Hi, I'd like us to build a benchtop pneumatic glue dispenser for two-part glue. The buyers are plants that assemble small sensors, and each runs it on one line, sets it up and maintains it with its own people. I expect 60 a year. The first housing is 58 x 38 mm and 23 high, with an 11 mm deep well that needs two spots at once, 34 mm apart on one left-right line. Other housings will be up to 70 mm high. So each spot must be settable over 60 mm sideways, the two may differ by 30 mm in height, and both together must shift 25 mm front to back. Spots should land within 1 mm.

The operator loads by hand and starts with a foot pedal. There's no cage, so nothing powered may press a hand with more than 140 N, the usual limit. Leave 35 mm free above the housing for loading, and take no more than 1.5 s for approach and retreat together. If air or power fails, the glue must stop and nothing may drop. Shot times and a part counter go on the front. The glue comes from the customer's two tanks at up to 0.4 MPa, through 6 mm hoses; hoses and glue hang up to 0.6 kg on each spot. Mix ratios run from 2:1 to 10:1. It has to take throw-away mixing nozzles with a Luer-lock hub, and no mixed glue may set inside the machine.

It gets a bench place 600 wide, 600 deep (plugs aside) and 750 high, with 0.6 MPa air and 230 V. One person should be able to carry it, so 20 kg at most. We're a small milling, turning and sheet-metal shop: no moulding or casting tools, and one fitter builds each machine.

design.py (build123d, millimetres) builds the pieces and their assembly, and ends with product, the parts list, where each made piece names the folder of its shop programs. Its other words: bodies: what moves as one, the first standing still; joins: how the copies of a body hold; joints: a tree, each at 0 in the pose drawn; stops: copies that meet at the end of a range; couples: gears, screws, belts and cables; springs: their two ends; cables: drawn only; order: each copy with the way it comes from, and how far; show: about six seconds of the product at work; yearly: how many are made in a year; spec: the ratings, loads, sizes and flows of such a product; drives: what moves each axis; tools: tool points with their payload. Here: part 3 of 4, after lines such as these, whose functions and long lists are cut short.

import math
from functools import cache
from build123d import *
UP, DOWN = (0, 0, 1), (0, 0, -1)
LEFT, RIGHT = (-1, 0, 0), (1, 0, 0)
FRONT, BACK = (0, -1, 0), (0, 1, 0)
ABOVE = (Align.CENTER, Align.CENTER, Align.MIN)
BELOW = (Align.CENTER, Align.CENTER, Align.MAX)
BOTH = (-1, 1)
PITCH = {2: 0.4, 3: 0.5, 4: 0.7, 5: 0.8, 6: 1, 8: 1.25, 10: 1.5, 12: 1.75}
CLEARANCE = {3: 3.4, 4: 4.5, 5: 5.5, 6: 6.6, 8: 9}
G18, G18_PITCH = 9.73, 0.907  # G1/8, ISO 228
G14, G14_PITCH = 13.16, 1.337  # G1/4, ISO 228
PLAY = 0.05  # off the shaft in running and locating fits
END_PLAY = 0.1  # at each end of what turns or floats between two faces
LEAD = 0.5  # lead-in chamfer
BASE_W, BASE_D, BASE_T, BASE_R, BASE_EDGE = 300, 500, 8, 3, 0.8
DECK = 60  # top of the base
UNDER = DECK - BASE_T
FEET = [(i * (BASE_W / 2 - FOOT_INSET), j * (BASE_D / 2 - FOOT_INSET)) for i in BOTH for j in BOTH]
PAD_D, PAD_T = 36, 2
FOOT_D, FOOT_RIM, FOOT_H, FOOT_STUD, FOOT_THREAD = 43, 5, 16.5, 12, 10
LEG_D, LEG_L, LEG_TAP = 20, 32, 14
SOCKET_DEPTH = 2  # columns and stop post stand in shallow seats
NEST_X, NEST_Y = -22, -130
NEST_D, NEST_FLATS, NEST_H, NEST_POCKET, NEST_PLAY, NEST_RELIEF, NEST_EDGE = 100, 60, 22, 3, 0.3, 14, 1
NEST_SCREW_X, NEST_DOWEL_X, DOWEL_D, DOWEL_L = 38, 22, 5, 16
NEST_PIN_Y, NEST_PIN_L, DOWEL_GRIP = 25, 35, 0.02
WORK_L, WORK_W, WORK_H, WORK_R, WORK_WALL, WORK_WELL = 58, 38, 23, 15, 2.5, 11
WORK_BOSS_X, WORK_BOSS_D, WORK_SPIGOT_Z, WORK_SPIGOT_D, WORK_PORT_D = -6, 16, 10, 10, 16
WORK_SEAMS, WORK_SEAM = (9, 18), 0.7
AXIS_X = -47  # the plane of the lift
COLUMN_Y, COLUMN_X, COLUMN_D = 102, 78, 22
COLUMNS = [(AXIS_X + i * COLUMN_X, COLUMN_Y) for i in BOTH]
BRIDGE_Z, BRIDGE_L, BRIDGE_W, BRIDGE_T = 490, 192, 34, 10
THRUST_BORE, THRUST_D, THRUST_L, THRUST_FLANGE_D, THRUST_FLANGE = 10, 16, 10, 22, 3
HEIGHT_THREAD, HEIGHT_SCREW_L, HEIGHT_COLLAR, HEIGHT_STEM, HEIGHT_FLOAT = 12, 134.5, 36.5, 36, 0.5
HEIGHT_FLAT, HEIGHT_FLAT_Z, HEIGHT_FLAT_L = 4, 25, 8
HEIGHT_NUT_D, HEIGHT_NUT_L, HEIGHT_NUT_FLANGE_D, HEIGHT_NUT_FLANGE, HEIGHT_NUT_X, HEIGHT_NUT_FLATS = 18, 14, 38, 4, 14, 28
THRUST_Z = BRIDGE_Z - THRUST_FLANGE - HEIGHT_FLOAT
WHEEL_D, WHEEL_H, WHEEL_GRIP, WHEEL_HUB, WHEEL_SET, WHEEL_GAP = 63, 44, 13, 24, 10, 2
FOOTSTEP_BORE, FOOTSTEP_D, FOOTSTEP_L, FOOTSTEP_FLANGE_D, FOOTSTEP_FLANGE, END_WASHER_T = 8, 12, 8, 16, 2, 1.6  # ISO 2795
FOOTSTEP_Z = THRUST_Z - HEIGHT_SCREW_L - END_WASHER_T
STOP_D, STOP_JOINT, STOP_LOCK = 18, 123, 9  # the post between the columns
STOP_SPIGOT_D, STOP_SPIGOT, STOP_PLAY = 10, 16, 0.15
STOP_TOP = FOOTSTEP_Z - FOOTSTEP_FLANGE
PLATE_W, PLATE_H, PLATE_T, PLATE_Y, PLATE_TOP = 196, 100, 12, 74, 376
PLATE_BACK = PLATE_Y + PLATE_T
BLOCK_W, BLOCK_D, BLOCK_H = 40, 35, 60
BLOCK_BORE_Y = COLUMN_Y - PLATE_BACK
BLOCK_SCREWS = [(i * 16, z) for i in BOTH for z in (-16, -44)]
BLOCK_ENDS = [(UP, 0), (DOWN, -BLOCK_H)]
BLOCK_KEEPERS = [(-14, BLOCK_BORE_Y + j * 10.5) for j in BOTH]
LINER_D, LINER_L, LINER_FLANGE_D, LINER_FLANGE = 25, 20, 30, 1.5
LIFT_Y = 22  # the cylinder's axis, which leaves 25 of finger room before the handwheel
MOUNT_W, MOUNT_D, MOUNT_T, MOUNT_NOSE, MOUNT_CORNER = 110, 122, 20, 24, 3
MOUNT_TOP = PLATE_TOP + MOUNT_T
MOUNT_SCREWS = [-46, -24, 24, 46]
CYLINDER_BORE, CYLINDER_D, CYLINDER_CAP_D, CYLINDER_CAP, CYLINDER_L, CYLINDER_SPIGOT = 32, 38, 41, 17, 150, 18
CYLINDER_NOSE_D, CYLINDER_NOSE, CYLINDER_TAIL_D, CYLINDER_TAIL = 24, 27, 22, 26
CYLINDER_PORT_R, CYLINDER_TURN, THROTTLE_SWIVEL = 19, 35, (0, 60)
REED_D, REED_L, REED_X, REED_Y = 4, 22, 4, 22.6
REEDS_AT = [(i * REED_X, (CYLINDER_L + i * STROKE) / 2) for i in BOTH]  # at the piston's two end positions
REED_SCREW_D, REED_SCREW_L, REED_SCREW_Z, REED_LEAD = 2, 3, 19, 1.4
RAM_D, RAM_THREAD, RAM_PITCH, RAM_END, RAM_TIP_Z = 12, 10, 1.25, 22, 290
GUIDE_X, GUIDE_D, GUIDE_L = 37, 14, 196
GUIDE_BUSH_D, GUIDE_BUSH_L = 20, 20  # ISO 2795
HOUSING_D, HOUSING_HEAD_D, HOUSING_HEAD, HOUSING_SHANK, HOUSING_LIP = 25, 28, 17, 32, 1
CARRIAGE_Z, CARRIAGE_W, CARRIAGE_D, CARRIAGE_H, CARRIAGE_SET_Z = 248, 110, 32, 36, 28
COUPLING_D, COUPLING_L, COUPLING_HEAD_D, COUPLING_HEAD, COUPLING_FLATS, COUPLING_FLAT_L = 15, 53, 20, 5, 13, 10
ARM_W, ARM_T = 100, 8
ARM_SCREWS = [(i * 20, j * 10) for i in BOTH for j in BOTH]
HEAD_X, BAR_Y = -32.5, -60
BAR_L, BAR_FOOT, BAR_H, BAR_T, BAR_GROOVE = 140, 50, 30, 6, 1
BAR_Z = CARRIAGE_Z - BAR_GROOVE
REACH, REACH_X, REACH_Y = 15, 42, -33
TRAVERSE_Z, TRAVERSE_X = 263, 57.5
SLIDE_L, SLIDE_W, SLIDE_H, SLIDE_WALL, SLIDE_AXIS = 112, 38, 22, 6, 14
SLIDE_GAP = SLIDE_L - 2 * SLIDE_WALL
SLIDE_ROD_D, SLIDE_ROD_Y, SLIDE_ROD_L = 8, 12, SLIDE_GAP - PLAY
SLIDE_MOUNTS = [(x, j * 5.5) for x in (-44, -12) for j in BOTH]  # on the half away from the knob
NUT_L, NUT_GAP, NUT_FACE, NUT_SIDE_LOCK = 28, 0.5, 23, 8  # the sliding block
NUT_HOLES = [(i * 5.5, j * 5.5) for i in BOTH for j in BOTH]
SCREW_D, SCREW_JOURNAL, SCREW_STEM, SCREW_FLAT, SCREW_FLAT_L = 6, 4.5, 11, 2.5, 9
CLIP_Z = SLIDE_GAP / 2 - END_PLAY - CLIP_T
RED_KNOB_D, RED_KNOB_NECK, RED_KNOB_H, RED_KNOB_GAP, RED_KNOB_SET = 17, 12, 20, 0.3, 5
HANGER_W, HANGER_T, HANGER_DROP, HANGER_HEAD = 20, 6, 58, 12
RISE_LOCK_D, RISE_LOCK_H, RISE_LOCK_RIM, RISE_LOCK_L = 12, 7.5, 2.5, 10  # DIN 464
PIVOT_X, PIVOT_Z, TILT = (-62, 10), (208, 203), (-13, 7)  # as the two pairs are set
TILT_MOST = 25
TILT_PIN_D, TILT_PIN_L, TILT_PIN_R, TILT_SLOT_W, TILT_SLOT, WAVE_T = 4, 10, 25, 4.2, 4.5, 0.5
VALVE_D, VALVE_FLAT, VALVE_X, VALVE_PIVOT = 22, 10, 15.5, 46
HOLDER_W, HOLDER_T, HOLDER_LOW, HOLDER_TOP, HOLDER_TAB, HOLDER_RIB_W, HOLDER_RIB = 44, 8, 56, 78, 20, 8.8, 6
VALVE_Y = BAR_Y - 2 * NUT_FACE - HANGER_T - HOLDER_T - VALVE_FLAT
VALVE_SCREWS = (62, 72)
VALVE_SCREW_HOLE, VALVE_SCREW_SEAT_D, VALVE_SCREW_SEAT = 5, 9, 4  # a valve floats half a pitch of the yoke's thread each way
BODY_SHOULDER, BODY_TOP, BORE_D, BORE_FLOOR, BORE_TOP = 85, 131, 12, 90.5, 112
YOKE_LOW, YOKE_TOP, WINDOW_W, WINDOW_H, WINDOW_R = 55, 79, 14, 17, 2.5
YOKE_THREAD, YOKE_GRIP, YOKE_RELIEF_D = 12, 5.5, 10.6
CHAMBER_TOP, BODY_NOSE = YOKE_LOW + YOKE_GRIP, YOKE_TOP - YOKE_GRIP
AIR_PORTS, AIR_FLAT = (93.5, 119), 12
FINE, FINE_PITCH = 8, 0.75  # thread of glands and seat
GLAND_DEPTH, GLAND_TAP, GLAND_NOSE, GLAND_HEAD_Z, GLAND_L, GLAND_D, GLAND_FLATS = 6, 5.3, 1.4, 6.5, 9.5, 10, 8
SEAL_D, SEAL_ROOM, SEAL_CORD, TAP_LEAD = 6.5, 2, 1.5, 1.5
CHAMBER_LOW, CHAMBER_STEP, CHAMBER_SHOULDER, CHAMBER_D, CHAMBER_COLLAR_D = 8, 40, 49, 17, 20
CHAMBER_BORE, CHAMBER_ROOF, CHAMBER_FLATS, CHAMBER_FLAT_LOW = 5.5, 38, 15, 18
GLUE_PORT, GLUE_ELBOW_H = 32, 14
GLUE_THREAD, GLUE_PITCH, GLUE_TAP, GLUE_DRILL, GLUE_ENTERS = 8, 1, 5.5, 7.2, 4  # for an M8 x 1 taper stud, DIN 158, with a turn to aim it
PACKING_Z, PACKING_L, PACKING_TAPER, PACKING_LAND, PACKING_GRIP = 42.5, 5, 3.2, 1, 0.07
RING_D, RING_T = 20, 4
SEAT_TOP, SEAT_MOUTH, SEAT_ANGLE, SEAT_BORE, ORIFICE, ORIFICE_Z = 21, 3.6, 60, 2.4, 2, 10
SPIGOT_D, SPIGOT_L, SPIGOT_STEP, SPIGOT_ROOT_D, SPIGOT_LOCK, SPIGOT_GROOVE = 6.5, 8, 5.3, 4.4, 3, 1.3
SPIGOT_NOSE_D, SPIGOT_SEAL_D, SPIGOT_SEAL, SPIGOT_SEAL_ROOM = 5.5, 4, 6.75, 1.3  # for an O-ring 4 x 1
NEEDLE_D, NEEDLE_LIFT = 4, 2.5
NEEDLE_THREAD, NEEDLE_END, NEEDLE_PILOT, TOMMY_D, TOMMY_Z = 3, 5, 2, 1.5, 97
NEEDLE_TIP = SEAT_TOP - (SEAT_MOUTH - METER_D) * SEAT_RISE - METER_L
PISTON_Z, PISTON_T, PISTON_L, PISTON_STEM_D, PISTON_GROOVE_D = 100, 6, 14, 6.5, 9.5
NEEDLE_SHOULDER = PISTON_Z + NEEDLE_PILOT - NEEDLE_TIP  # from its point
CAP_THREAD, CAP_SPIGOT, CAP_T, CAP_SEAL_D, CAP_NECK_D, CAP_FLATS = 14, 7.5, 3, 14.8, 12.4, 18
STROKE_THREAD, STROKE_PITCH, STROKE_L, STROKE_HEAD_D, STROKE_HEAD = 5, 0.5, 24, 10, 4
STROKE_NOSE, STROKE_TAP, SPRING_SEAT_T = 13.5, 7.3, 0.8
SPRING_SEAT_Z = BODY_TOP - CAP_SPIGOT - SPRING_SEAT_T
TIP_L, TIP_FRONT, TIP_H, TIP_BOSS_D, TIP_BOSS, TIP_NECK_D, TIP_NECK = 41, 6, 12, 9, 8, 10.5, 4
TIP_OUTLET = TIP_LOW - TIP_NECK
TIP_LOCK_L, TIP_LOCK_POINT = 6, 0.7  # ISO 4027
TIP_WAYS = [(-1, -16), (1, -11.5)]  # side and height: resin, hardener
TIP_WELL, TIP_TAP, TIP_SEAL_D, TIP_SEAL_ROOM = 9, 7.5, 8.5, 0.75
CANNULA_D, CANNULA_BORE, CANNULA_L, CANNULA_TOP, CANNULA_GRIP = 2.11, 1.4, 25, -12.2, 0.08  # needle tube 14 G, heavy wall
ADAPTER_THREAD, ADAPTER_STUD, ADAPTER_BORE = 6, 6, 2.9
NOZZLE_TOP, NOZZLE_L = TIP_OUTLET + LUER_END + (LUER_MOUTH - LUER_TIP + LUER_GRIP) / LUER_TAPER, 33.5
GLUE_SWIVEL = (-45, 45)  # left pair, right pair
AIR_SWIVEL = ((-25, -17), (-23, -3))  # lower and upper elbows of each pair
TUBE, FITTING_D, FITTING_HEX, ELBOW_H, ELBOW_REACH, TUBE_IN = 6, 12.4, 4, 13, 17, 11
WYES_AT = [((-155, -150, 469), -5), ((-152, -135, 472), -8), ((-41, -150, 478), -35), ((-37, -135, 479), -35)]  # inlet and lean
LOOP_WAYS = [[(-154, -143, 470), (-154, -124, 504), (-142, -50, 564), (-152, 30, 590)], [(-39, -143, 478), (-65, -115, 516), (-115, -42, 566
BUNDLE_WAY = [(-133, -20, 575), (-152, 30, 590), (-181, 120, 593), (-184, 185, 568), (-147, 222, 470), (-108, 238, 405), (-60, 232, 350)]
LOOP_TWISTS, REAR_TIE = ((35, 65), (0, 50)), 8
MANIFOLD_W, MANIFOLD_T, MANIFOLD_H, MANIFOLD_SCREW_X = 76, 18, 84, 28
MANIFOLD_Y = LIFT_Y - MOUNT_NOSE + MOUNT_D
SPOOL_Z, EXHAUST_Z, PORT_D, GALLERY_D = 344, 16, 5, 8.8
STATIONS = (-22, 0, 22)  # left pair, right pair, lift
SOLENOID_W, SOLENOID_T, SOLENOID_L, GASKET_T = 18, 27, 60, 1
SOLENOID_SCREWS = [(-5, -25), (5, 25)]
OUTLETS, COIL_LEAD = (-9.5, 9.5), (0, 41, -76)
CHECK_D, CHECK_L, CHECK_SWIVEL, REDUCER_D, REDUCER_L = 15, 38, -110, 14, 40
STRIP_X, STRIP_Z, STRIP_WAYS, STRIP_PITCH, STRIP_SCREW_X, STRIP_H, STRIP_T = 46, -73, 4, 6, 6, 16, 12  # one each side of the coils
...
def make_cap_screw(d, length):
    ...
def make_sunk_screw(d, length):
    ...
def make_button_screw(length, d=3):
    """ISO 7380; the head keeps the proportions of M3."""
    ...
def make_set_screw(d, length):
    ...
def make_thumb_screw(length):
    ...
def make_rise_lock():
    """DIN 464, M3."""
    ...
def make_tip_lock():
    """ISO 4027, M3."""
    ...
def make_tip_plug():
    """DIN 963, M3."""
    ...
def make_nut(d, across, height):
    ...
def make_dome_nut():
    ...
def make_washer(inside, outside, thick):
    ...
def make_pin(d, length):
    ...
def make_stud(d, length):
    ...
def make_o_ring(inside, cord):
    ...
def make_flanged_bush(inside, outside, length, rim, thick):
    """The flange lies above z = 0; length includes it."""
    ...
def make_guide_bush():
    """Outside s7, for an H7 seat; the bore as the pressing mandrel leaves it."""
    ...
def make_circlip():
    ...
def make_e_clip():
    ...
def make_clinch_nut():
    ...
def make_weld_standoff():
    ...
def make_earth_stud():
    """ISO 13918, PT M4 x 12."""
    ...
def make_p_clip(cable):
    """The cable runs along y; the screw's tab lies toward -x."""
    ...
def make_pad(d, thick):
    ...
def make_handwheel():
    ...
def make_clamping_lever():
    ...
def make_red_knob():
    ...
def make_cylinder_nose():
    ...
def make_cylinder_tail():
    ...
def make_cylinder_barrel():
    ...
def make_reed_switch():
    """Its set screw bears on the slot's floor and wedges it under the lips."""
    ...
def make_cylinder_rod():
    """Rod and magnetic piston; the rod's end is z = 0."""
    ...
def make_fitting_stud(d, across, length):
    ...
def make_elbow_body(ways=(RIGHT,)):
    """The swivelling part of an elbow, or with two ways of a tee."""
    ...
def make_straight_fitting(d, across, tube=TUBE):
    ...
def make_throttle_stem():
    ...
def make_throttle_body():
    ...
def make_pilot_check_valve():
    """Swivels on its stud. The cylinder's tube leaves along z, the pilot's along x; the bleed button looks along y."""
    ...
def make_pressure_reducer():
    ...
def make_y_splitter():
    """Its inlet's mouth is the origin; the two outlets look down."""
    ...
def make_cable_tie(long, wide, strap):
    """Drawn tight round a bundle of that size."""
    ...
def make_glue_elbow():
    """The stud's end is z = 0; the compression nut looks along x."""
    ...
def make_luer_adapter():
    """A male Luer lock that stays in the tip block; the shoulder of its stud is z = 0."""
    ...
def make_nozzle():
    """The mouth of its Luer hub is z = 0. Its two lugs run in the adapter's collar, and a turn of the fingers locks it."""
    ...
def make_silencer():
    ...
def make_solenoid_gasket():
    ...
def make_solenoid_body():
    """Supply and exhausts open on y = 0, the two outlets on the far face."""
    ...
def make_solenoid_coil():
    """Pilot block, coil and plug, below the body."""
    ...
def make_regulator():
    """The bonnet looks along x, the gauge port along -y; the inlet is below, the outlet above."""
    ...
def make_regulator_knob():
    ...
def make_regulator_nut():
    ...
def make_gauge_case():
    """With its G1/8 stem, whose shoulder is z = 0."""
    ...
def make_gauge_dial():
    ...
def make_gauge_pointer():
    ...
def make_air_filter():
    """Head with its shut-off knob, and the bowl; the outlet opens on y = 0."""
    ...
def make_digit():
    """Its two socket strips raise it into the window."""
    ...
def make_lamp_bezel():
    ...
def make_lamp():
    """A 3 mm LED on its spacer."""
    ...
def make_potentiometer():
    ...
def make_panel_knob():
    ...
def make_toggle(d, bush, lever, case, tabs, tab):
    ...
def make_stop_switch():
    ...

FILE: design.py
def make_mains_inlet():
    """Its flange lies on z = 0."""
    with BuildPart() as inlet:
        with BuildSketch():
            RectangleRounded(INLET_CUT[0] + 3, INLET_CUT[1] + 3, 2)
            SlotCenterToCenter(2 * INLET_SCREW_X, 10)
        extrude(amount=3)
        with BuildSketch():
            RectangleRounded(INLET_CUT[0] - 0.4, INLET_CUT[1] - 0.4, 2.3)
        extrude(amount=-INLET_BEHIND)
        with BuildSketch(Plane.XY.offset(3)):
            Polygon((-12.3, -3.3), (12.3, -3.3), (12.3, 8.3), (7.3, 13.3), (-7.3, 13.3), (-12.3, 8.3), align=None)
        extrude(amount=-16.5, mode=Mode.SUBTRACT)
        with Locations((0, -10, 3)):  # fuse drawer
            Box(24, 8, 1, mode=Mode.SUBTRACT)
        with Locations(*[(x, y, -INLET_BEHIND) for x, y in INLET_TABS]):
            Box(2, 4, INLET_BEHIND + 1, align=ABOVE)
            Box(0.8, 4.8, TAB_L, align=BELOW)
        with on(UP, *[(i * INLET_SCREW_X, 0, 3) for i in BOTH]):
            hole(CLEARANCE[3], 3)
    return inlet.part


def make_pedal_socket():
    with BuildPart() as shell:
        revolve(section((0, -7.5), (16, -7.5), (16, -2.5), (19, -2.5), (19, 0), (16, 0), (16, 11.5, 0.4), (13.2, 11.5), (13.2, 1), (0, 1)), Axis.Z)
        with GridLocations(2 * PEDAL_PIN_X, 0, 2, 1):
            rod(1.5, -PEDAL_PIN_L, 9)
    return shell.part


def make_ring_terminal(d):
    with BuildPart() as terminal:
        with BuildSketch():
            Circle(d)
            Rectangle(9, 3, align=(Align.MIN, Align.CENTER))
            Circle(d / 2 + 0.15, mode=Mode.SUBTRACT)
        extrude(amount=TAG_T)
        with on(RIGHT, (0, 0, 1.65)):
            rod(4.3, 7, 17)
    return terminal.part


def make_receptacle():
    """Covers a 4.8 x 0.8 tab down to its root, which is z = 0."""
    with BuildPart() as receptacle:
        Box(7, 4, TAB_L + 2, align=ABOVE)
        fillet(receptacle.edges().filter_by(Axis.Z), 1)
        rod(3.8, 0, RECEPTACLE_L)
        Box(4.8, 0.8, TAB_L, align=ABOVE, mode=Mode.SUBTRACT)
    return receptacle.part


def make_cable_gland(cable):
    """M12; the thread points down."""
    with BuildPart() as gland:
        revolve(section((0, -6), (12, -6, LEAD), (12, 5.5), (16.8, 5.5), (16.8, 20, 2.4), (0, 20)), Axis.Z)
        hexagon(15, 0, 3.5)
        rod(cable, -6, 20, Mode.SUBTRACT)
    return gland.part


def make_power_supply():
    with BuildPart() as supply:
        with Locations((-PSU_STEP / 2, 0)):
            Box(PSU_L - PSU_STEP, PSU_W, PSU_H, align=ABOVE)
            with Locations((0, 0, PSU_H)), GridLocations(9, 0, 8, 1):
                Box(3, PSU_W - 16, 2, mode=Mode.SUBTRACT)
        Box(PSU_L, PSU_W, 2.5, align=ABOVE)
        with Locations(*PSU_TERMINALS):
            Box(PSU_STEP - 2, PSU_PITCH - 1, PSU_TERMINALS[0][2], align=BELOW)
        with on(DOWN, *[(x, y, 0) for x, y in PSU_HOLES]):
            hole(3, 3.5)
    return supply.part


@cache
def make_board_plug(ways):
    """A shrouded, keyed header with its plug in it."""
    with BuildPart() as plug:
        Box(PLUG_PITCH * ways + 2.4, 5.8, 7, align=ABOVE)
        Box(PLUG_PITCH * ways + 0.8, 4.2, PLUG_H, align=ABOVE)
    return plug.part


def make_ribbon_plug():
    with BuildPart() as plug:
        Box(33, 9, 9, align=ABOVE)
        Box(30, 6, HEADER_H, align=ABOVE)
    return plug.part


def make_terminal_strip():
    with BuildPart() as strip:
        Box(STRIP_WAYS * STRIP_PITCH, STRIP_H, STRIP_T - 2, align=ABOVE)
        with GridLocations(STRIP_PITCH, 11, STRIP_WAYS, 2):
            rod(4, 0, STRIP_T)
        with GridLocations(2 * STRIP_SCREW_X, 0, 2, 1):
            rod(CLEARANCE[3], 0, STRIP_T, Mode.SUBTRACT)
    return strip.part


def make_workpiece():
    with BuildPart() as work:
        with BuildSketch():
            RectangleRounded(WORK_L, WORK_W, WORK_R)
        extrude(amount=WORK_H)
        with BuildSketch(*[Plane.XY.offset(z) for z in WORK_SEAMS]):
            Rectangle(2 * WORK_L, 2 * WORK_W)
            RectangleRounded(WORK_L - WORK_SEAM, WORK_W - WORK_SEAM, WORK_R - WORK_SEAM / 2, mode=Mode.SUBTRACT)
        extrude(amount=WORK_SEAM, mode=Mode.SUBTRACT)
        with on(RIGHT, (WORK_L / 2, 0, WORK_SPIGOT_Z)):
            rod(WORK_SPIGOT_D, -2, 39)
            rod(WORK_SPIGOT_D + 3, -2, 3)
            rod(WORK_SPIGOT_D + 3, 13, 15.5)
        with on(FRONT, (WORK_BOSS_X, -WORK_W / 2, WORK_SPIGOT_Z)):
            rod(WORK_PORT_D, -2, 11)
            rod(WORK_PORT_D - 5, 1, 11, Mode.SUBTRACT)
        with on(RIGHT, (WORK_L / 2 + 39, 0, WORK_SPIGOT_Z)):
            hole(WORK_SPIGOT_D - 4, 38)
        with BuildSketch(Plane.XY.offset(WORK_H)):
            RectangleRounded(WORK_L - 2 * WORK_WALL, WORK_W - 2 * WORK_WALL, WORK_R - WORK_WALL)
        extrude(amount=-WORK_WELL, mode=Mode.SUBTRACT)
    return work.part


# ---------------------------------------------------------------- places


def on_panel(u, v):
    return at((BOX_X + u, BOX_Y + SHEET, BOX_Z + BOX_H - v), FRONT, RIGHT)


def digits(middle, count):
    """The places of a display's digits on the panel, from the left."""
    return [(middle[0] + (k - (count - 1) / 2) * DIGIT_PITCH, middle[1]) for k in range(count)]


def on_rear(u, v):
    return at((BOX_X + u, BOX_Y + BOX_D, BOX_Z + v), BACK, LEFT)


def trail(*points):
    """Places at the inner points of a way, with z along it."""
    points, places = [Vector(p) for p in points], []
    for a, b, c in zip(points, points[1:], points[2:]):
        way = ((b - a).normalized() + (c - b).normalized()).normalized()
        places.append(at(b, way, Vector(RIGHT) - way * way.X))
    return places


FLIP = Rot(X=180)
NEST = Pos(NEST_X, NEST_Y, DECK)
WORK = NEST * Pos(Z=NEST_H - NEST_POCKET)
BRIDGE_TOP = BRIDGE_Z + BRIDGE_T
SPINDLE = Pos(AXIS_X, COLUMN_Y)
WHEEL = SPINDLE * Pos(Z=BRIDGE_TOP + WHEEL_GAP)

PLATE = Pos(AXIS_X, PLATE_Y, PLATE_TOP)
BLOCKS = [Pos(x, PLATE_BACK, PLATE_TOP) for x, _ in COLUMNS]
MOUNT = Pos(AXIS_X, LIFT_Y, MOUNT_TOP)
GUIDES = [Pos(X=i * GUIDE_X) for i in BOTH]
CYLINDER = MOUNT * Rot(Z=CYLINDER_TURN)
THROTTLES = [CYLINDER * at((0, -CYLINDER_PORT_R, z), FRONT, UP) * Rot(Z=a) for z, a in zip((CYLINDER_CAP / 2, CYLINDER_L - CYLINDER_CAP / 2), THROTTLE_SWIVEL)]
REEDS = [MOUNT * Pos(x, REED_Y, z - REED_L / 2) for x, z in REEDS_AT]
REED_FLOOR = math.sqrt(REED_D**2 - (0.8 * REED_SCREW_D) ** 2) / 2  # where the set screw's flat tip meets the slot
MANIFOLD = Pos(AXIS_X, MANIFOLD_Y, SPOOL_Z)
FEEDS = [MANIFOLD * at((i * MANIFOLD_W / 2, MANIFOLD_T / 2, 0), (i, 0, 0), way) for i, way in zip(BOTH, (BACK, DOWN))]  # needles, lift
SOLENOIDS = [MANIFOLD * Pos(x, MANIFOLD_T + GASKET_T) for x in STATIONS]
SOLENOID_PORTS = [place * at((0, SOLENOID_T, z), BACK, RIGHT) for place in SOLENOIDS for z in OUTLETS]
REDUCER, CHECK = SOLENOID_PORTS[4], SOLENOID_PORTS[5] * Rot(Z=CHECK_SWIVEL)  # to the cylinder's tail and nose
STRIPS = [PLATE * at((i * STRIP_X, PLATE_T, STRIP_Z), BACK, LEFT) for i in BOTH]
P_CLIPS = [PLATE * at((i * P_CLIP_X, PLATE_T, P_CLIP_Z), BACK, (-i, 0, 0)) for i in BOTH]

CARRIAGE = Pos(AXIS_X, LIFT_Y, CARRIAGE_Z)
REACH_SCREWS = [Pos(AXIS_X + i * REACH_X, REACH_Y, BAR_Z + BAR_T) for i in BOTH]
TRAVERSES = [at((HEAD_X + i * TRAVERSE_X, BAR_Y, TRAVERSE_Z), FRONT, (i, 0, 0)) for i in BOTH]
SADDLES = [at((x, BAR_Y, TRAVERSE_Z), FRONT, RIGHT) for x in PIVOT_X]
UPRIGHTS = [at((x, BAR_Y - NUT_FACE, TRAVERSE_Z), FRONT, UP) for x in PIVOT_X]
RISERS = [at((x, BAR_Y - NUT_FACE, z + HANGER_DROP), FRONT, way) for x, z, way in zip(PIVOT_X, PIVOT_Z, (UP, DOWN))]  # locks outward
SLIDES, SLIDE_BLOCKS = TRAVERSES + UPRIGHTS, SADDLES + RISERS
SLIDE_SCREWS = [place * at((0, 0, SLIDE_AXIS), RIGHT, FRONT) for place in SLIDES]
RED_KNOBS = [place * Pos(Z=SLIDE_L / 2 + RED_KNOB_GAP) for place in SLIDE_SCREWS]
ROD_R = (SLIDE_ROD_D - PLAY) / 2
SIDE_LOCK = at((NUT_SIDE_LOCK, SLIDE_ROD_Y + ROD_R, SLIDE_AXIS), BACK)  # where a block's lock meets its rod
HANGERS = [at((x, VALVE_Y + VALVE_FLAT + HOLDER_T, z), FRONT, RIGHT) for x, z in zip(PIVOT_X, PIVOT_Z)]
PAIRS = [Pos(x, VALVE_Y, z) * Rot(Y=a) for x, z, a in zip(PIVOT_X, PIVOT_Z, TILT)]
HOLDERS = [place * at((0, VALVE_FLAT, 0), FRONT, RIGHT) for place in PAIRS]
TIPS = [place * Pos(Z=-VALVE_PIVOT) for place in PAIRS]
VALVES = [place * Pos(X=i * VALVE_X) for place in TIPS for i in BOTH]
TIP_LOCK = at((0, (SPIGOT_ROOT_D + TIP_LOCK_POINT) / 2 + TIP_LOCK_L, -SPIGOT_LOCK), BACK)  # its cone lies on the spigot's flank, its point is free
AIR_ELBOWS = [place * at((0, -VALVE_FLAT, z), FRONT, UP) * Rot(Z=-a) for k, place in enumerate(VALVES) for z, a in zip(AIR_PORTS, AIR_SWIVEL[k // 2])]
GLUE_ELBOWS = [place * at((0, GLUE_ENTERS - CHAMBER_FLATS / 2, GLUE_PORT), FRONT, UP) * Rot(Z=-GLUE_SWIVEL[k // 2]) for k, place in enumerate(VALVES)]
WYES = [Pos(inlet) * Rot(Y=lean) for inlet, lean in WYES_AT]
LOOPS = [[place * Rot(Z=a) for place, a in zip(trail(*way), twists)] for way, twists in zip(LOOP_WAYS, LOOP_TWISTS)]
BUNDLE = trail(*BUNDLE_WAY)

POST = Pos(POST_X, POST_Y, DECK)
REGULATORS = [POST * Pos(GAUGE_X, POST_D / 2, z) for z in GAUGE_Z]  # needles, lift
BONNETS = [place * at((BONNET_X, 0, 0), RIGHT, UP) for place in REGULATORS]
GAUGES = [place * at((0, -REGULATOR_W / 2, 0), FRONT, RIGHT) for place in REGULATORS]
REGULATOR_INS = [place * at((0, 0, -REGULATOR_W / 2), DOWN, BACK) for place in REGULATORS]
REGULATOR_OUTS = [place * at((0, 0, REGULATOR_W / 2), UP, BACK) for place in REGULATORS]
STRAP_X = POST_W / 2 - POST_T - STRAP_T
FILTER = POST * Pos(STRAP_X - FILTER_W / 2, FILTER_Y, FILTER_Z)
TEE = FILTER * at((0, 0, 0), FRONT, UP)

BOX = Pos(BOX_X, BOX_Y, BOX_Z)
PANELS = [BOX * at((0, 0, BOX_H), BACK, RIGHT), BOX * at((0, BOX_D, 0), FRONT, RIGHT)]
COUNTER_PLACES, TIMER_PLACES = digits(COUNTER_AT, COUNTER_DIGITS), [p for middle in TIMERS_AT for p in digits(middle, TIMER_DIGITS)]
DISPLAY_BOARD = on_panel(0, 0) * Pos(Z=-BOARD_GAP - BOARD_T)
CONTROLLER = BOX * at((SHEET + BOARD_GAP, *CONTROLLER_AT), RIGHT, BACK)
STANDOFFS = [on_panel(*p) * FLIP for p in DISPLAY_STUDS] + [CONTROLLER * Pos(x, y, -BOARD_GAP) for x, y in CONTROLLER_STUDS]
BOARD_PLUGS = {name: CONTROLLER * Pos(x, y, BOARD_T) for name, (x, y) in PLUGS.items()}
RIBBON_PLUGS = [on_panel(*DISPLAY_HEADER) * Pos(Z=-BOARD_GAP - BOARD_T) * FLIP, CONTROLLER * Pos(*CONTROLLER_HEADER, BOARD_T) * Rot(Z=90)]

PSU = BOX * Pos(*PSU_AT, SHEET) * Rot(Z=-90)
CABLE_GLANDS = [BOX * Pos(u, y, SHEET) for u, y in GLANDS_AT]
INLET, PEDAL = on_rear(*INLET_AT), on_rear(*PEDAL_AT) * Pos(Z=-SHEET)
EARTHS = [on_rear(*EARTH_AT) * Pos(Z=-SHEET) * FLIP, BOX * at((SHEET, *SHELL_EARTH_AT), RIGHT, (0, 1, 1)),
          on_panel(*FRONT_EARTH_AT) * Rot(Y=180), BOX * at((BOX_W - SHEET, *LID_EARTH_AT), LEFT, FRONT)]  # rear panel, shell, front panel, lid
EARTH_WASHER_T, EARTH_NUT_H = 0.8, 3.2
EARTH_SEATS = [place * Pos(Z=STUD_FLANGE + EARTH_WASHER_T) for place in EARTHS]
EARTH_STAR = EARTH_SEATS[0] * Pos(Z=TAG_T + EARTH_NUT_H)  # above the nut that holds the incoming earth alone
EARTH_TAGS = [EARTH_SEATS[0] * Rot(Z=EARTH_TAG_ANGLES[0]), *EARTH_SEATS[1:]]
STAR_TAGS = [EARTH_STAR * Pos(Z=k * TAG_T) * Rot(Z=a) for k, a in enumerate(EARTH_TAG_ANGLES[1:])]
# The frame is earthed from the shell's stud, through a box screw, the post and a post screw; toothed washers bite through the coats.
BOX_SCREWS = [POST * Pos(x, y, POST_H + SHEET + DOUBLER_T) for x, y in POST_SCREWS]
FOOT_SCREWS = [POST * at((x, y, -BASE_T), DOWN) for x, y in POST_SCREWS]
BOND_WASHERS = [BOX_SCREWS[1], FOOT_SCREWS[1]]
SHELL_TAG = EARTH_SEATS[1] * Pos(Z=TAG_T) * Rot(Z=BOND_TAG_ANGLE)
FRAME_TAG = BOX_SCREWS[1] * Pos(Z=BOND_WASHER_T) * Rot(Z=180)
BOX_SCREWS[1] *= Pos(Z=BOND_WASHER_T + TAG_T)
FOOT_SCREWS[1] *= Pos(Z=BOND_WASHER_T)
RECEPTACLES = [*[INLET * at((x, y, -INLET_BEHIND), DOWN, BACK) for x, y in INLET_TABS],
               *[on_panel(*MAINS_AT) * at((x, y, -MAINS_CASE[2]), DOWN, RIGHT) for x, y in MAINS_TABS]]
CLIP_STANDOFFS = [Pos(POST_X - P_CLIP_SCREW_X, y, BOX_Z + SHEET + DOUBLER_T) for y in SLEEVE_CLIPS]
SLEEVE = at((POST_X, SLEEVE_Y, CLIP_STANDOFFS[0].position.Z + BOARD_GAP + P_CLIP_T + SLEEVE_D / 2), BACK, LEFT)

if __name__ == "__main__":
    foot, leg, column, column_block = make_foot(), make_leg(), make_column(), make_column_block()
    bush_housing, guide_rod, post_plate = make_bush_housing(), make_guide_rod(), make_post_plate()
    slide_frame, slide_block, slide_rod, slide_screw = make_slide_frame(), make_slide_block(), make_slide_rod(), make_slide_screw()
    hanger, valve_holder, tip_block, tip_lock, luer_adapter = make_hanger(), make_valve_holder(), make_tip_block(), make_tip_lock(), make_luer_adapter()
    valve_body, fluid_chamber, lock_ring, valve_seat = make_valve_body(), make_fluid_chamber(), make_lock_ring(), make_valve_seat()
    valve_yoke, gland, packing, needle, valve_piston = make_valve_yoke(), make_gland(), make_packing(), make_needle(), make_valve_piston()
    valve_cap, stroke_screw, return_spring, packing_spring = make_valve_cap(), make_stroke_screw(), make_return_spring(), make_packing_spring()
    liner = make_flanged_bush(COLUMN_D + PLAY, LINER_D, LINER_L, LINER_FLANGE_D, LINER_FLANGE)
    guide_bush, circlip, e_clip, dome_nut, red_knob = make_guide_bush(), make_circlip(), make_e_clip(), make_dome_nut(), make_red_knob()
    elbow, glue_elbow, y_splitter, nozzle, silencer = make_elbow_body(), make_glue_elbow(), make_y_splitter(), make_nozzle(), make_silencer()
    throttle_stem, throttle_body, tee = make_throttle_stem(), make_throttle_body(), make_elbow_body((LEFT, RIGHT))
    rise_lock, tip_plug, terminal_strip, receptacle = make_rise_lock(), make_tip_plug(), make_terminal_strip(), make_receptacle()
    solenoid_gasket, solenoid_body, solenoid_coil = make_solenoid_gasket(), make_solenoid_body(), make_solenoid_coil()
    regulator, regulator_nut, regulator_knob = make_regulator(), make_regulator_nut(), make_regulator_knob()
    gauge_case, gauge_dial, gauge_pointer = make_gauge_case(), make_gauge_dial(), make_gauge_pointer()
    digit, lamp, lamp_bezel, potentiometer, panel_knob = make_digit(), make_lamp(), make_lamp_bezel(), make_potentiometer(), make_panel_knob()
    toggle, clinch_nut, weld_standoff = make_toggle(6, 7, 12, (8, 13, BOARD_GAP), TOGGLE_PINS, (1.3, 0.8, PIN_L)), make_clinch_nut(), make_weld_standoff()
    ribbon_plug, ring_terminal, earth_stud = make_ribbon_plug(), make_ring_terminal(4), make_earth_stud()

    assembly = Compound(children=[
        Pos(Z=DECK) * make_base_plate(),  # Base plate-1
        *[Pos(x, y, UNDER - LEG_L) * leg for x, y in FEET],  # Leg
        *[Pos(x, y, DECK) * make_sunk_screw(6, 20) for x, y in FEET],  # Leg screw
        *[Pos(x, y, PAD_T) * foot for x, y in FEET],  # Foot
        *[Pos(x, y, PAD_T) * make_pad(PAD_D, PAD_T) for x, y in FEET],  # Foot pad
        NEST * make_nest(),  # Nest-1
        *[NEST * Pos(i * NEST_DOWEL_X, 0, -BASE_T) * make_pin(DOWEL_D, DOWEL_L) for i in BOTH],  # Nest dowel
        *[NEST * at((i * NEST_SCREW_X, 0, -BASE_T), DOWN) * make_cap_screw(5, 20) for i in BOTH],  # Nest screw
        NEST * Pos(-WORK_BOSS_X, NEST_PIN_Y) * make_pin(DOWEL_D, NEST_PIN_L),  # Nest pin-1
        WORK * make_workpiece(),  # Workpiece-1
        WORK * Pos(WORK_BOSS_X, 0, WORK_H - WORK_WELL) * make_pin(WORK_BOSS_D, WORK_WELL - 1),  # Workpiece core-1
        *[Pos(x, y, DECK - SOCKET_DEPTH) * column for x, y in COLUMNS],  # Column
        *[at((x, y, UNDER), DOWN) * make_cap_screw(8, 20) for x, y in [*COLUMNS, (AXIS_X, COLUMN_Y)]],  # Column screw
        SPINDLE * Pos(Z=BRIDGE_Z) * make_bridge(),  # Bridge-1
        *[Pos(x, y, BRIDGE_TOP) * make_washer(10.5, 20, 2) for x, y in COLUMNS],  # Bridge washer
        *[Pos(x, y, BRIDGE_TOP + 2) * dome_nut for x, y in COLUMNS],  # Dome nut
        SPINDLE * Pos(Z=BRIDGE_Z) * FLIP * make_flanged_bush(THRUST_BORE, THRUST_D, THRUST_L, THRUST_FLANGE_D, THRUST_FLANGE),  # Thrust bush-1
        SPINDLE * Pos(Z=THRUST_Z) * make_height_screw(),  # Height screw-1
        SPINDLE * Pos(Z=FOOTSTEP_Z) * make_washer(8.4, 16, END_WASHER_T),  # End washer-1
        WHEEL * make_handwheel(),  # Handwheel-1
        WHEEL * at((0, HEIGHT_FLAT + 8, WHEEL_SET), BACK) * make_set_screw(5, 8),  # Handwheel set screw-1
        SPINDLE * Pos(Z=DECK - SOCKET_DEPTH) * make_stop_post(),  # Stop post-1
        SPINDLE * Pos(Z=STOP_JOINT) * make_stop_extension(),  # Stop extension-1
        SPINDLE * at(((STOP_SPIGOT_D - STOP_PLAY) / 2 + 8, 0, STOP_JOINT - STOP_LOCK), RIGHT) * make_cap_screw(4, 8),  # Stop side screw-1
        SPINDLE * Pos(Z=STOP_TOP) * make_flanged_bush(FOOTSTEP_BORE, FOOTSTEP_D, FOOTSTEP_L, FOOTSTEP_FLANGE_D, FOOTSTEP_FLANGE),  # Footstep bush-1

        PLATE * make_back_plate(),  # Back plate-1
        *[place * column_block for place in BLOCKS],  # Column block
        *[place * at((x, BLOCK_D, z), BACK) * make_cap_screw(4, 40) for place in BLOCKS for x, z in BLOCK_SCREWS],  # Block screw
        *[place * at((0, BLOCK_BORE_Y, z), way) * liner for place in BLOCKS for way, z in BLOCK_ENDS],  # Column bush
        *[place * at((*p, z), way) * Pos(Z=LINER_FLANGE) * make_cap_screw(4, 8) for place in BLOCKS for way, z in BLOCK_ENDS for p in BLOCK_KEEPERS],  # Keeper screw
        BLOCKS[1] * at((0, BLOCK_BORE_Y + (COLUMN_D - PLAY) / 2 + 12, -BLOCK_H / 2), BACK, UP) * make_clamping_lever(),  # Clamping lever-1
        MOUNT * make_cylinder_mount(),  # Cylinder mount-1
        *[PLATE * Pos(x, PLATE_T / 2, MOUNT_T - 5.5) * make_cap_screw(5, 25) for x in MOUNT_SCREWS],  # Mount screw
        SPINDLE * Pos(Z=PLATE_TOP) * make_height_nut(),  # Height nut-1
        *[SPINDLE * at((i * HEIGHT_NUT_X, 0, PLATE_TOP - HEIGHT_NUT_FLANGE), DOWN) * make_cap_screw(4, 12) for i in BOTH],  # Height nut screw
        CYLINDER * make_cylinder_nose(),  # Cylinder nose-1
        MOUNT * Pos(Z=CYLINDER_CAP) * make_cylinder_barrel(),  # Cylinder barrel-1
        CYLINDER * Pos(Z=CYLINDER_L) * Rot(Y=180) * make_cylinder_tail(),  # Cylinder tail-1
        Pos(AXIS_X, LIFT_Y, RAM_TIP_Z) * make_cylinder_rod(),  # Cylinder rod-1
        MOUNT * Pos(Z=-MOUNT_T) * FLIP * make_nut(CYLINDER_NOSE_D, 32, 6),  # Cylinder nut-1
        *[place * throttle_stem for place in THROTTLES],  # Speed controller stem
        *[place * throttle_body for place in THROTTLES],  # Speed controller
        *[place * make_reed_switch() for place in REEDS],  # Reed switch
        *[place * at((0, REED_SCREW_L - REED_FLOOR, REED_SCREW_Z), BACK) * make_set_screw(REED_SCREW_D, REED_SCREW_L) for place in REEDS],  # Reed set screw
        *[MOUNT * place * bush_housing for place in GUIDES],  # Bush housing
        *[MOUNT * place * Pos(Z=-MOUNT_T) * circlip for place in GUIDES],  # Housing circlip
        *[MOUNT * place * Pos(Z=z) * guide_bush for place in GUIDES for z in (HOUSING_HEAD - HOUSING_LIP - GUIDE_BUSH_L, -HOUSING_SHANK)],  # Guide bush
        MANIFOLD * make_manifold(),  # Manifold-1
        *[at((AXIS_X + i * MANIFOLD_SCREW_X, MANIFOLD_Y + MANIFOLD_T - 5.5, MOUNT_TOP - MOUNT_T / 2), BACK) * make_cap_screw(5, 20) for i in BOTH],  # Manifold screw
        *[MANIFOLD * at((-MANIFOLD_W / 2, MANIFOLD_T / 2, k * EXHAUST_Z), LEFT, BACK) * silencer for k in BOTH],  # Silencer
        FEEDS[0] * make_fitting_stud(G18, 12, 6),  # Feed elbow stud-1
        FEEDS[0] * elbow,  # Feed elbow-1
        FEEDS[1] * make_fitting_stud(G18, 12, 6),  # Feed tee stud-1
        FEEDS[1] * tee,  # Feed tee-1
        *[place * solenoid_gasket for place in SOLENOIDS],  # Solenoid gasket
        *[place * solenoid_body for place in SOLENOIDS],  # Solenoid valve
        *[place * solenoid_coil for place in SOLENOIDS],  # Solenoid coil
        *[place * at((x, SOLENOID_T, z), BACK) * make_cap_screw(3, 35) for place in SOLENOIDS for x, z in SOLENOID_SCREWS],  # Solenoid screw
        *[place * make_straight_fitting(G18, 12) for place in SOLENOID_PORTS[:4]],  # Solenoid fitting
        REDUCER * make_pressure_reducer(),  # Pressure reducer-1
        CHECK * make_fitting_stud(G18, 12, 6),  # Pilot check valve stud-1
        CHECK * make_pilot_check_valve(),  # Pilot check valve-1
        *[place * terminal_strip for place in STRIPS],  # Terminal strip
        *[place * Pos(i * STRIP_SCREW_X, 0, STRIP_T - 2) * make_cap_screw(3, 16) for place in STRIPS for i in BOTH],  # Strip screw
        P_CLIPS[0] * make_p_clip(COIL_CABLE),  # Coil cable clip-1
        P_CLIPS[1] * make_p_clip(REED_CABLE),  # Sensor cable clip-1
        *[place * Pos(-P_CLIP_SCREW_X, 0, 2 * P_CLIP_T) * make_cap_screw(3, 8) for place in P_CLIPS],  # Clip screw

        CARRIAGE * make_carriage(),  # Carriage-1
        *[CARRIAGE * place * guide_rod for place in GUIDES],  # Guide rod
        *[CARRIAGE * place * Pos(Z=-ARM_T) * FLIP * make_cap_screw(6, 20) for place in GUIDES],  # Guide end screw
        *[CARRIAGE * place * at((0, -GUIDE_D / 2 - 8, CARRIAGE_SET_Z), FRONT) * make_set_screw(8, 8) for place in GUIDES],  # Guide set screw
        CARRIAGE * make_rod_coupling(),  # Rod coupling-1
        CARRIAGE * Pos(Z=COUPLING_L) * make_nut(RAM_THREAD, 16, 5),  # Rod lock nut-1
        CARRIAGE * make_arm(),  # Arm-1
        *[CARRIAGE * at((x, y, -ARM_T), DOWN) * make_cap_screw(5, 16) for x, y in ARM_SCREWS],  # Arm screw
        Pos(AXIS_X, BAR_Y, BAR_Z) * make_cross_bar(),  # Cross bar-1
        *[place * make_washer(5.3, 10, 1) for place in REACH_SCREWS],  # Reach washer
        *[place * Pos(Z=1) * make_cap_screw(5, 12) for place in REACH_SCREWS],  # Reach screw
        *[place * slide_frame for place in SLIDES],  # Slide frame
        *[place * slide_block for place in SLIDE_BLOCKS],  # Slide block
        *[place * at((0, j * SLIDE_ROD_Y, SLIDE_AXIS), RIGHT) * slide_rod for place in SLIDES for j in BOTH],  # Slide rod
        *[place * at((i * (SLIDE_L / 2 - 3.5), j * SLIDE_ROD_Y, SLIDE_AXIS), (i, 0, 0)) * make_cap_screw(3, 8) for place in SLIDES for i in BOTH for j in BOTH],  # Rod screw
        *[place * slide_screw for place in SLIDE_SCREWS],  # Slide screw
        *[place * Pos(Z=CLIP_Z) * Rot(Z=90) * e_clip for place in SLIDE_SCREWS],  # E-clip
        *[place * red_knob for place in RED_KNOBS],  # Red knob
        *[place * at((0, SCREW_FLAT + 3, RED_KNOB_SET), BACK) * make_set_screw(3, 3) for place in RED_KNOBS],  # Knob set screw
        *[place * at((x, y, -BAR_T), DOWN) * make_cap_screw(4, 12) for place in TRAVERSES for x, y in SLIDE_MOUNTS],  # Traverse screw
        *[place * Pos(x, y, SLIDE_WALL) * make_sunk_screw(3, 12) for place in UPRIGHTS for x, y in NUT_HOLES],  # Upright screw
        *[place * SIDE_LOCK * Pos(Z=6) * make_thumb_screw(6) for place in SADDLES],  # Traverse lock
        *[place * SIDE_LOCK * Pos(Z=RISE_LOCK_L) * rise_lock for place in RISERS],  # Rise lock
        *[place * Pos(0, j * SLIDE_ROD_Y, SLIDE_AXIS + ROD_R + 12) * make_thumb_screw(12) for j, place in zip(BOTH, RISERS)],  # Gib screw
        *[place * hanger for place in HANGERS],  # Hanger
        *[place * Pos(x, HANGER_DROP + y) * make_sunk_screw(3, 12) for place in HANGERS for x, y in NUT_HOLES],  # Hanger screw
        *[place * valve_holder for place in HOLDERS],  # Valve holder
        *[place * Rot(Z=-i * TILT_MOST / 2) * Pos(0, TILT_PIN_R, -HANGER_T) * make_pin(TILT_PIN_D, TILT_PIN_L) for i, place in zip(BOTH, HANGERS)],  # Tilt pin
        *[place * Pos(Z=HOLDER_RIB) * make_washer(5.3, 11, WAVE_T) for place in HOLDERS],  # Pivot washer
        *[place * Pos(Z=HOLDER_RIB + WAVE_T) * make_cap_screw(5, 20) for place in HOLDERS],  # Pivot screw

        *[place * valve_yoke for place in VALVES],  # Valve yoke
        *[place * valve_body for place in VALVES],  # Valve body
        *[place * at((0, VALVE_FLAT + HOLDER_T - VALVE_SCREW_SEAT, z), BACK) * make_button_screw(8, 4) for place in VALVES for z in VALVE_SCREWS],  # Valve screw
        *[place * fluid_chamber for place in VALVES],  # Fluid chamber
        *[place * seat * Rot(Z=45) * lock_ring for place in VALVES for seat in (Pos(Z=YOKE_LOW - RING_T), Pos(Z=YOKE_TOP + RING_T) * FLIP)],  # Lock ring
        *[place * valve_seat for place in VALVES],  # Valve seat
        *[place * seat * gland for place in VALVES for seat in (Pos(Z=CHAMBER_TOP - GLAND_DEPTH), Pos(Z=BODY_NOSE + GLAND_DEPTH) * FLIP)],  # Gland
        *[place * Pos(Z=PACKING_Z) * packing for place in VALVES],  # Packing
        *[place * Pos(Z=PACKING_Z + PACKING_L) * packing_spring for place in VALVES],  # Packing spring
        *[place * Pos(Z=NEEDLE_TIP) * needle for place in VALVES],  # Needle
        *[place * Pos(Z=PISTON_Z) * valve_piston for place in VALVES],  # Valve piston
        *[place * Pos(Z=PISTON_Z + PISTON_T) * return_spring for place in VALVES],  # Return spring
        *[place * Pos(Z=SPRING_SEAT_Z) * make_washer(4.3, 9, SPRING_SEAT_T) for place in VALVES],  # Cap washer
        *[place * Pos(Z=BODY_TOP) * valve_cap for place in VALVES],  # Valve cap
        *[place * Pos(Z=PISTON_Z + PISTON_L + NEEDLE_LIFT) * stroke_screw for place in VALVES],  # Stroke screw
        *[place * Pos(Z=BODY_TOP + CAP_T) * make_nut(STROKE_THREAD, 8, 2.5) for place in VALVES],  # Stroke lock nut
        *[place * Pos(Z=PISTON_Z + PISTON_T / 2) * make_o_ring(9, SEAL_CORD) for place in VALVES],  # Piston seal
        *[place * Pos(Z=BODY_NOSE + GLAND_DEPTH + SEAL_ROOM / 2) * make_o_ring(4, SEAL_CORD) for place in VALVES],  # Rod seal
        *[place * Pos(Z=BODY_TOP - SEAL_ROOM / 2) * make_o_ring(12, SEAL_CORD) for place in VALVES],  # Cap seal
        *[place * Pos(Z=BODY_TOP - CAP_SPIGOT + SEAL_ROOM / 2) * make_o_ring(4, SEAL_CORD) for place in VALVES],  # Stroke seal
        *[place * Pos(Z=CHAMBER_LOW + SEAL_ROOM / 2) * make_o_ring(6.5, SEAL_CORD) for place in VALVES],  # Seat seal
        *[place * Pos(Z=-SPIGOT_SEAL) * make_o_ring(4, 1) for place in VALVES],  # Spigot seal
        *[place * make_fitting_stud(5, 9, 3.5) for place in AIR_ELBOWS],  # Air elbow stud
        *[place * elbow for place in AIR_ELBOWS],  # Air elbow
        *[place * glue_elbow for place in GLUE_ELBOWS],  # Glue elbow
        *[place * tip_block for place in TIPS],  # Tip block
        *[place * at((i * TIP_L / 2, 0, z), (i, 0, 0)) * tip_plug for place in TIPS for i, z in TIP_WAYS],  # Tip plug
        *[place * TIP_LOCK * tip_lock for place in VALVES],  # Tip lock
        *[place * Pos(Z=CANNULA_TOP - CANNULA_L) * make_washer(CANNULA_BORE, CANNULA_D, CANNULA_L) for place in TIPS],  # Cannula
        *[place * Pos(Z=TIP_OUTLET + TIP_SEAL_ROOM / 2) * make_o_ring(ADAPTER_THREAD, 1) for place in TIPS],  # Nozzle seal
        *[place * Pos(Z=TIP_OUTLET) * luer_adapter for place in TIPS],  # Luer adapter
        *[place * Pos(Z=NOZZLE_TOP) * nozzle for place in TIPS],  # Nozzle
        *[place * y_splitter for place in WYES],  # Y splitter
        *[loop[0] * make_cable_tie(2 * TUBE, TUBE, 4.8) for loop in LOOPS],  # Loop tie
        *[place * make_cable_tie(3 * TUBE, 2 * TUBE, 2.5) for place in (BUNDLE[0], BUNDLE[2] * Pos(Z=-REAR_TIE))],  # Bundle tie

        POST * make_post(),  # Post-1
        *[POST * Pos(Z=z) * post_plate for z in (0, POST_H - POST_PLATE_T)],  # Post plate
        POST * at((STRAP_X, STRAP_Y, FILTER_Z), RIGHT, BACK) * make_filter_strap(),  # Filter strap-1
        *[place * make_cap_screw(6, 14) for place in FOOT_SCREWS],  # Post screw
        REGULATORS[0] * regulator,  # Regulator-1
        REGULATORS[1] * regulator,  # Lift regulator-1
        *[place * Pos(Z=POST_T) * regulator_nut for place in BONNETS],  # Regulator nut
        BONNETS[0] * Pos(Z=BONNET_L) * regulator_knob,  # Regulator knob-1
        BONNETS[1] * Pos(Z=BONNET_L) * regulator_knob,  # Lift regulator knob-1
        *[place * gauge_case for place in GAUGES],  # Gauge
        *[place * gauge_dial for place in GAUGES],  # Gauge dial
        *[place * gauge_pointer for place in GAUGES],  # Gauge pointer

        *[place * Pos(Z=DIAL_Z + 2.5) * make_stud(GAUGE_D - 6, 1) for place in GAUGES],  # Gauge window
        *[place * make_fitting_stud(G14, 14, 6) for place in REGULATOR_OUTS + REGULATOR_INS],  # Regulator elbow stud
        *[place * elbow for place in REGULATOR_OUTS + REGULATOR_INS],  # Regulator elbow
        FILTER * make_air_filter(),  # Air filter-1
        *[FILTER * at((-FILTER_W / 2, FILTER_D / 2, k * FILTER_SCREW_Z), LEFT) * make_cap_screw(4, 45) for k in BOTH],  # Filter screw
        FILTER * at((0, FILTER_D, 0), BACK, UP) * make_straight_fitting(G14, 15, 8),  # Supply fitting-1
        TEE * make_fitting_stud(G14, 14, 6),  # Tee stud-1
        TEE * tee,  # Tee-1

        BOX * make_box_shell(),  # Box shell-1
        POST * Pos(Z=POST_H + SHEET) * make_floor_doubler(),  # Floor doubler-1
        *[place * make_cap_screw(6, 10) for place in BOX_SCREWS],  # Box screw
        PANELS[0] * make_front_panel(),  # Front panel-1
        PANELS[1] * make_rear_panel(),  # Rear panel-1
        BOX * at((BOX_W - SHEET, 0, 0), RIGHT, BACK) * make_box_lid(),  # Box lid-1
        *[panel * place * Pos(Z=-SHEET) * FLIP * clinch_nut for panel in PANELS for place in CLINCHES],  # Clinch nut
        *[panel * place * Pos(Z=SHEET) * make_button_screw(5) for panel in PANELS for place in CLINCHES],  # Case screw
        *[place * weld_standoff for place in STANDOFFS],  # Standoff
        *[place * Pos(Z=BOARD_GAP + BOARD_T) * make_button_screw(6) for place in STANDOFFS],  # Board screw
        DISPLAY_BOARD * make_display_board(),  # Display board-1
        CONTROLLER * make_controller_board(),  # Controller board-1
        *[on_panel(*p) * digit for p in COUNTER_PLACES],  # Counter display
        *[on_panel(*p) * digit for p in TIMER_PLACES],  # Timer display
        *[on_panel(*p) * lamp for p in LAMPS_AT],  # Lamp
        *[on_panel(*p) * lamp_bezel for p in LAMPS_AT],  # Lamp bezel
        *[on_panel(*p) * potentiometer for p in POTS_AT],  # Potentiometer
        *[on_panel(*p) * Pos(Z=SHEET) * make_nut(7, 10, 2) for p in POTS_AT],  # Potentiometer nut
        *[on_panel(*p) * panel_knob for p in POTS_AT],  # Panel knob
        *[on_panel(*p) * toggle for p in TOGGLES_AT],  # Toggle switch
        *[on_panel(*p) * Pos(Z=SHEET) * make_nut(6, 9, 2) for p in TOGGLES_AT],  # Toggle nut
        on_panel(*MAINS_AT) * make_toggle(12, 10, 18, MAINS_CASE, MAINS_TABS, (4.8, 0.8, TAB_L)),  # Mains switch-1
        on_panel(*HALT_AT) * make_stop_switch(),  # Stop switch-1
        on_panel(*HALT_AT) * make_pin(9, 10),  # Stop button-1
        *[on_panel(*p) * Pos(Z=z) * make_nut(12, 14, 2.5) for p, z in ((MAINS_AT, SHEET), (HALT_AT, -2.5))],  # Switch nut
        *[place * ribbon_plug for place in RIBBON_PLUGS],  # Ribbon plug
        *[BOARD_PLUGS[name] * make_board_plug(2) for name in ("stop", "pedal", "supply")],  # Two-way plug
        *[BOARD_PLUGS[name] * make_board_plug(4) for name in ("coils", "reeds")],  # Four-way plug
        PSU * make_power_supply(),  # Power supply-1
        *[PSU * at((x, y, -SHEET), DOWN) * make_button_screw(4) for x, y in PSU_HOLES],  # Supply screw
        CABLE_GLANDS[0] * make_cable_gland(COIL_CABLE),  # Coil cable gland-1
        CABLE_GLANDS[1] * make_cable_gland(REED_CABLE),  # Sensor cable gland-1
        *[place * Pos(Z=-SHEET) * FLIP * make_nut(12, 15, 4) for place in CABLE_GLANDS],  # Cable gland nut
        INLET * make_mains_inlet(),  # Mains inlet-1
        *[INLET * Pos(i * INLET_SCREW_X, 0, -SHEET) * FLIP * clinch_nut for i in BOTH],  # Inlet clinch nut
        *[INLET * Pos(i * INLET_SCREW_X, 0, 3) * make_button_screw(8) for i in BOTH],  # Inlet screw
        PEDAL * make_pedal_socket(),  # Pedal socket-1
        PEDAL * Pos(Z=SHEET) * make_nut(16, 19, 3),  # Pedal socket nut-1
        *[place * earth_stud for place in EARTHS],  # Earth stud
        *[place * Pos(Z=STUD_FLANGE) * make_washer(4.3, 8, EARTH_WASHER_T) for place in EARTHS],  # Earth washer
        *[place * ring_terminal for place in [*EARTH_TAGS, *STAR_TAGS, SHELL_TAG]],  # Earth tag
        *[place * Pos(Z=TAG_T) * make_nut(4, 7, EARTH_NUT_H) for place in [EARTH_TAGS[0], SHELL_TAG, *EARTH_TAGS[2:], STAR_TAGS[-1]]],  # Earth nut
        *[place * make_washer(6.4, 11, BOND_WASHER_T) for place in BOND_WASHERS],  # Frame earth washer
        FRAME_TAG * make_ring_terminal(6),  # Frame earth tag-1
        *[place * receptacle for place in RECEPTACLES],  # Mains receptacle
        SLEEVE * make_washer(SLEEVE_D - 1, SLEEVE_D, SLEEVE_L),  # Mains sleeve-1
        *[place * weld_standoff for place in CLIP_STANDOFFS],  # Sleeve standoff
        *[place * Pos(P_CLIP_SCREW_X, 0, BOARD_GAP) * make_p_clip(SLEEVE_D) for place in CLIP_STANDOFFS],  # Sleeve clip
        *[place * Pos(Z=BOARD_GAP + 2 * P_CLIP_T) * make_cap_screw(3, 8) for place in CLIP_STANDOFFS],  # Sleeve screw
    ])


# ---------------------------------------------------------------- parts list

ALUMINIUM, STAINLESS, SHEET_STEEL, MILD_STEEL = "aluminium 6061-T6", "stainless steel 303", "steel DC01", "mild steel S235"
BLACK_ANODISE, BEIGE, NAVY, RED, PALE = "#141417 anodised", "#c9c8bd paint", "#171b30 paint", "#c41e2c plastic", "#d9d9d2 plastic"
BLACK, WHITE, BLACKENED, NICKEL, BRASS = "black plastic", "#eceef8 plastic", "blackened steel", "nickel", "brass"


def male(d, z0, z1, pitch=None):
    return {"male": True, "d": d, "pitch": pitch or PITCH[d], "from": [0, 0, z0], "to": [0, 0, z1]}


def female(d, z0, z1, pitch=None):
    return {**male(d, z0, z1, pitch), "male": False}


def port(d, mouth, way, depth, pitch=None):
    """A tapped hole in a face that looks along way."""
    return {**female(d, 0, 0, pitch), "from": list(mouth), "to": list(Vector(mouth) - Vector(way) * depth)}


def made(material, finish=None, *threads):
    return {key: value for key, value in dict(material=material, finish=finish, threads=list(threads)).items() if value}


def standard(name, finish="stainless steel", **more):
    return dict(bought=name, finish=finish, **more)


def bought(name, material, finish, grams, *threads, **more):
    return dict(made(material, finish, *threads), bought=name, grams=grams, **more)


MADE = {
    "Base plate": made(ALUMINIUM),
    "Leg": made(ALUMINIUM, None, female(FOOT_THREAD, 0, FOOT_STUD)),
    "Foot": made(ALUMINIUM, "chrome", male(FOOT_THREAD, FOOT_H + 2.5, FOOT_H + FOOT_STUD)),
    "Nest": made("acetal (POM)", WHITE),
    "Column": made("steel C45", "chrome"),
    "Bridge": made(ALUMINIUM),
    "Height screw": made(STAINLESS, None, male(HEIGHT_THREAD, -HEIGHT_SCREW_L, -HEIGHT_COLLAR - 4)),
    "Height nut": made("brass C360", None, female(HEIGHT_THREAD, -HEIGHT_NUT_FLANGE, HEIGHT_NUT_L)),
    "Stop post": made(ALUMINIUM),
    "Stop extension": made(ALUMINIUM),
    "Back plate": made(ALUMINIUM),
    "Column block": made(ALUMINIUM),
    "Cylinder mount": made(ALUMINIUM),
    "Bush housing": made(ALUMINIUM),
    "Manifold": made(ALUMINIUM),
    "Carriage": made(ALUMINIUM),
    "Guide rod": made("hardened shaft steel", "chrome"),
    "Rod coupling": made(STAINLESS),
    "Arm": made(ALUMINIUM),
    "Cross bar": made(ALUMINIUM),
    "Slide frame": made(ALUMINIUM),
    "Slide block": made(ALUMINIUM, None, port(SCREW_D, (NUT_L / 2, 0, SLIDE_AXIS), RIGHT, NUT_L)),
    "Slide rod": made(STAINLESS),
    "Slide screw": made("stainless steel 304", None, male(SCREW_D, END_PLAY - SLIDE_GAP / 2, CLIP_Z - PLAY)),
    "Hanger": made(ALUMINIUM),
    "Valve holder": made(ALUMINIUM),
    "Valve yoke": made(ALUMINIUM, BLACK_ANODISE, female(YOKE_THREAD, YOKE_LOW, CHAMBER_TOP, 1), female(YOKE_THREAD, YOKE_TOP, BODY_NOSE, 1)),
    "Valve body": made(ALUMINIUM, BLACK_ANODISE, male(YOKE_THREAD, BODY_NOSE, YOKE_TOP + RING_T, 1),
                       female(FINE, BODY_NOSE, BODY_NOSE + GLAND_TAP, FINE_PITCH), female(CAP_THREAD, BODY_TOP - SEAL_ROOM, BODY_TOP - CAP_SPIGOT - TAP_LEAD, 1)),
    "Fluid chamber": made(ALUMINIUM, BLACK_ANODISE, male(YOKE_THREAD, YOKE_LOW - RING_T, CHAMBER_TOP, 1),
                          female(FINE, CHAMBER_TOP, CHAMBER_TOP - GLAND_TAP, FINE_PITCH), female(FINE, CHAMBER_LOW + SEAL_ROOM, SEAT_TOP + 1, FINE_PITCH)),
    "Lock ring": made(STAINLESS, None, female(YOKE_THREAD, 0, RING_T, 1)),
    "Valve seat": made(STAINLESS, BLACKENED, male(FINE, CHAMBER_LOW + SEAL_ROOM, SEAT_TOP, FINE_PITCH)),
    "Gland": made(STAINLESS, None, male(FINE, GLAND_NOSE, GLAND_HEAD_Z - 1.3, FINE_PITCH)),
    "Packing": made("PTFE", WHITE),
    "Packing spring": made("stainless steel 304"),
    "Needle": made(STAINLESS, None, male(NEEDLE_THREAD, NEEDLE_SHOULDER + 0.9, NEEDLE_SHOULDER + NEEDLE_END)),
    "Valve piston": made("brass C360", None, female(NEEDLE_THREAD, NEEDLE_PILOT, NEEDLE_PILOT + NEEDLE_END + 1)),
    "Return spring": made("spring steel"),
    "Valve cap": made(ALUMINIUM, BLACK_ANODISE, male(CAP_THREAD, -CAP_SPIGOT, -SEAL_ROOM, 1), female(STROKE_THREAD, CAP_T, CAP_T - STROKE_TAP, STROKE_PITCH)),
    "Stroke screw": made(STAINLESS, None, male(STROKE_THREAD, STROKE_NOSE, STROKE_L - 1.3, STROKE_PITCH)),
    "Tip block": made("acetal (POM)", WHITE, female(ADAPTER_THREAD, TIP_OUTLET + TIP_SEAL_ROOM, TIP_OUTLET + TIP_TAP)),
    "Post": made(SHEET_STEEL, BEIGE),
    "Post plate": made(MILD_STEEL, BEIGE),
    "Filter strap": made(MILD_STEEL, BEIGE),
    "Box shell": made(SHEET_STEEL, BEIGE),
    "Floor doubler": made(SHEET_STEEL, BEIGE),
    "Front panel": made(SHEET_STEEL, BEIGE),
    "Rear panel": made(SHEET_STEEL, BEIGE),
    "Box lid": made(SHEET_STEEL, BEIGE),
    "Display board": made("FR4"),
    "Controller board": made("FR4"),
}

AIR_CYLINDER = "double-acting round air cylinder, bore 32, stroke 50, magnetic piston with end bumpers"
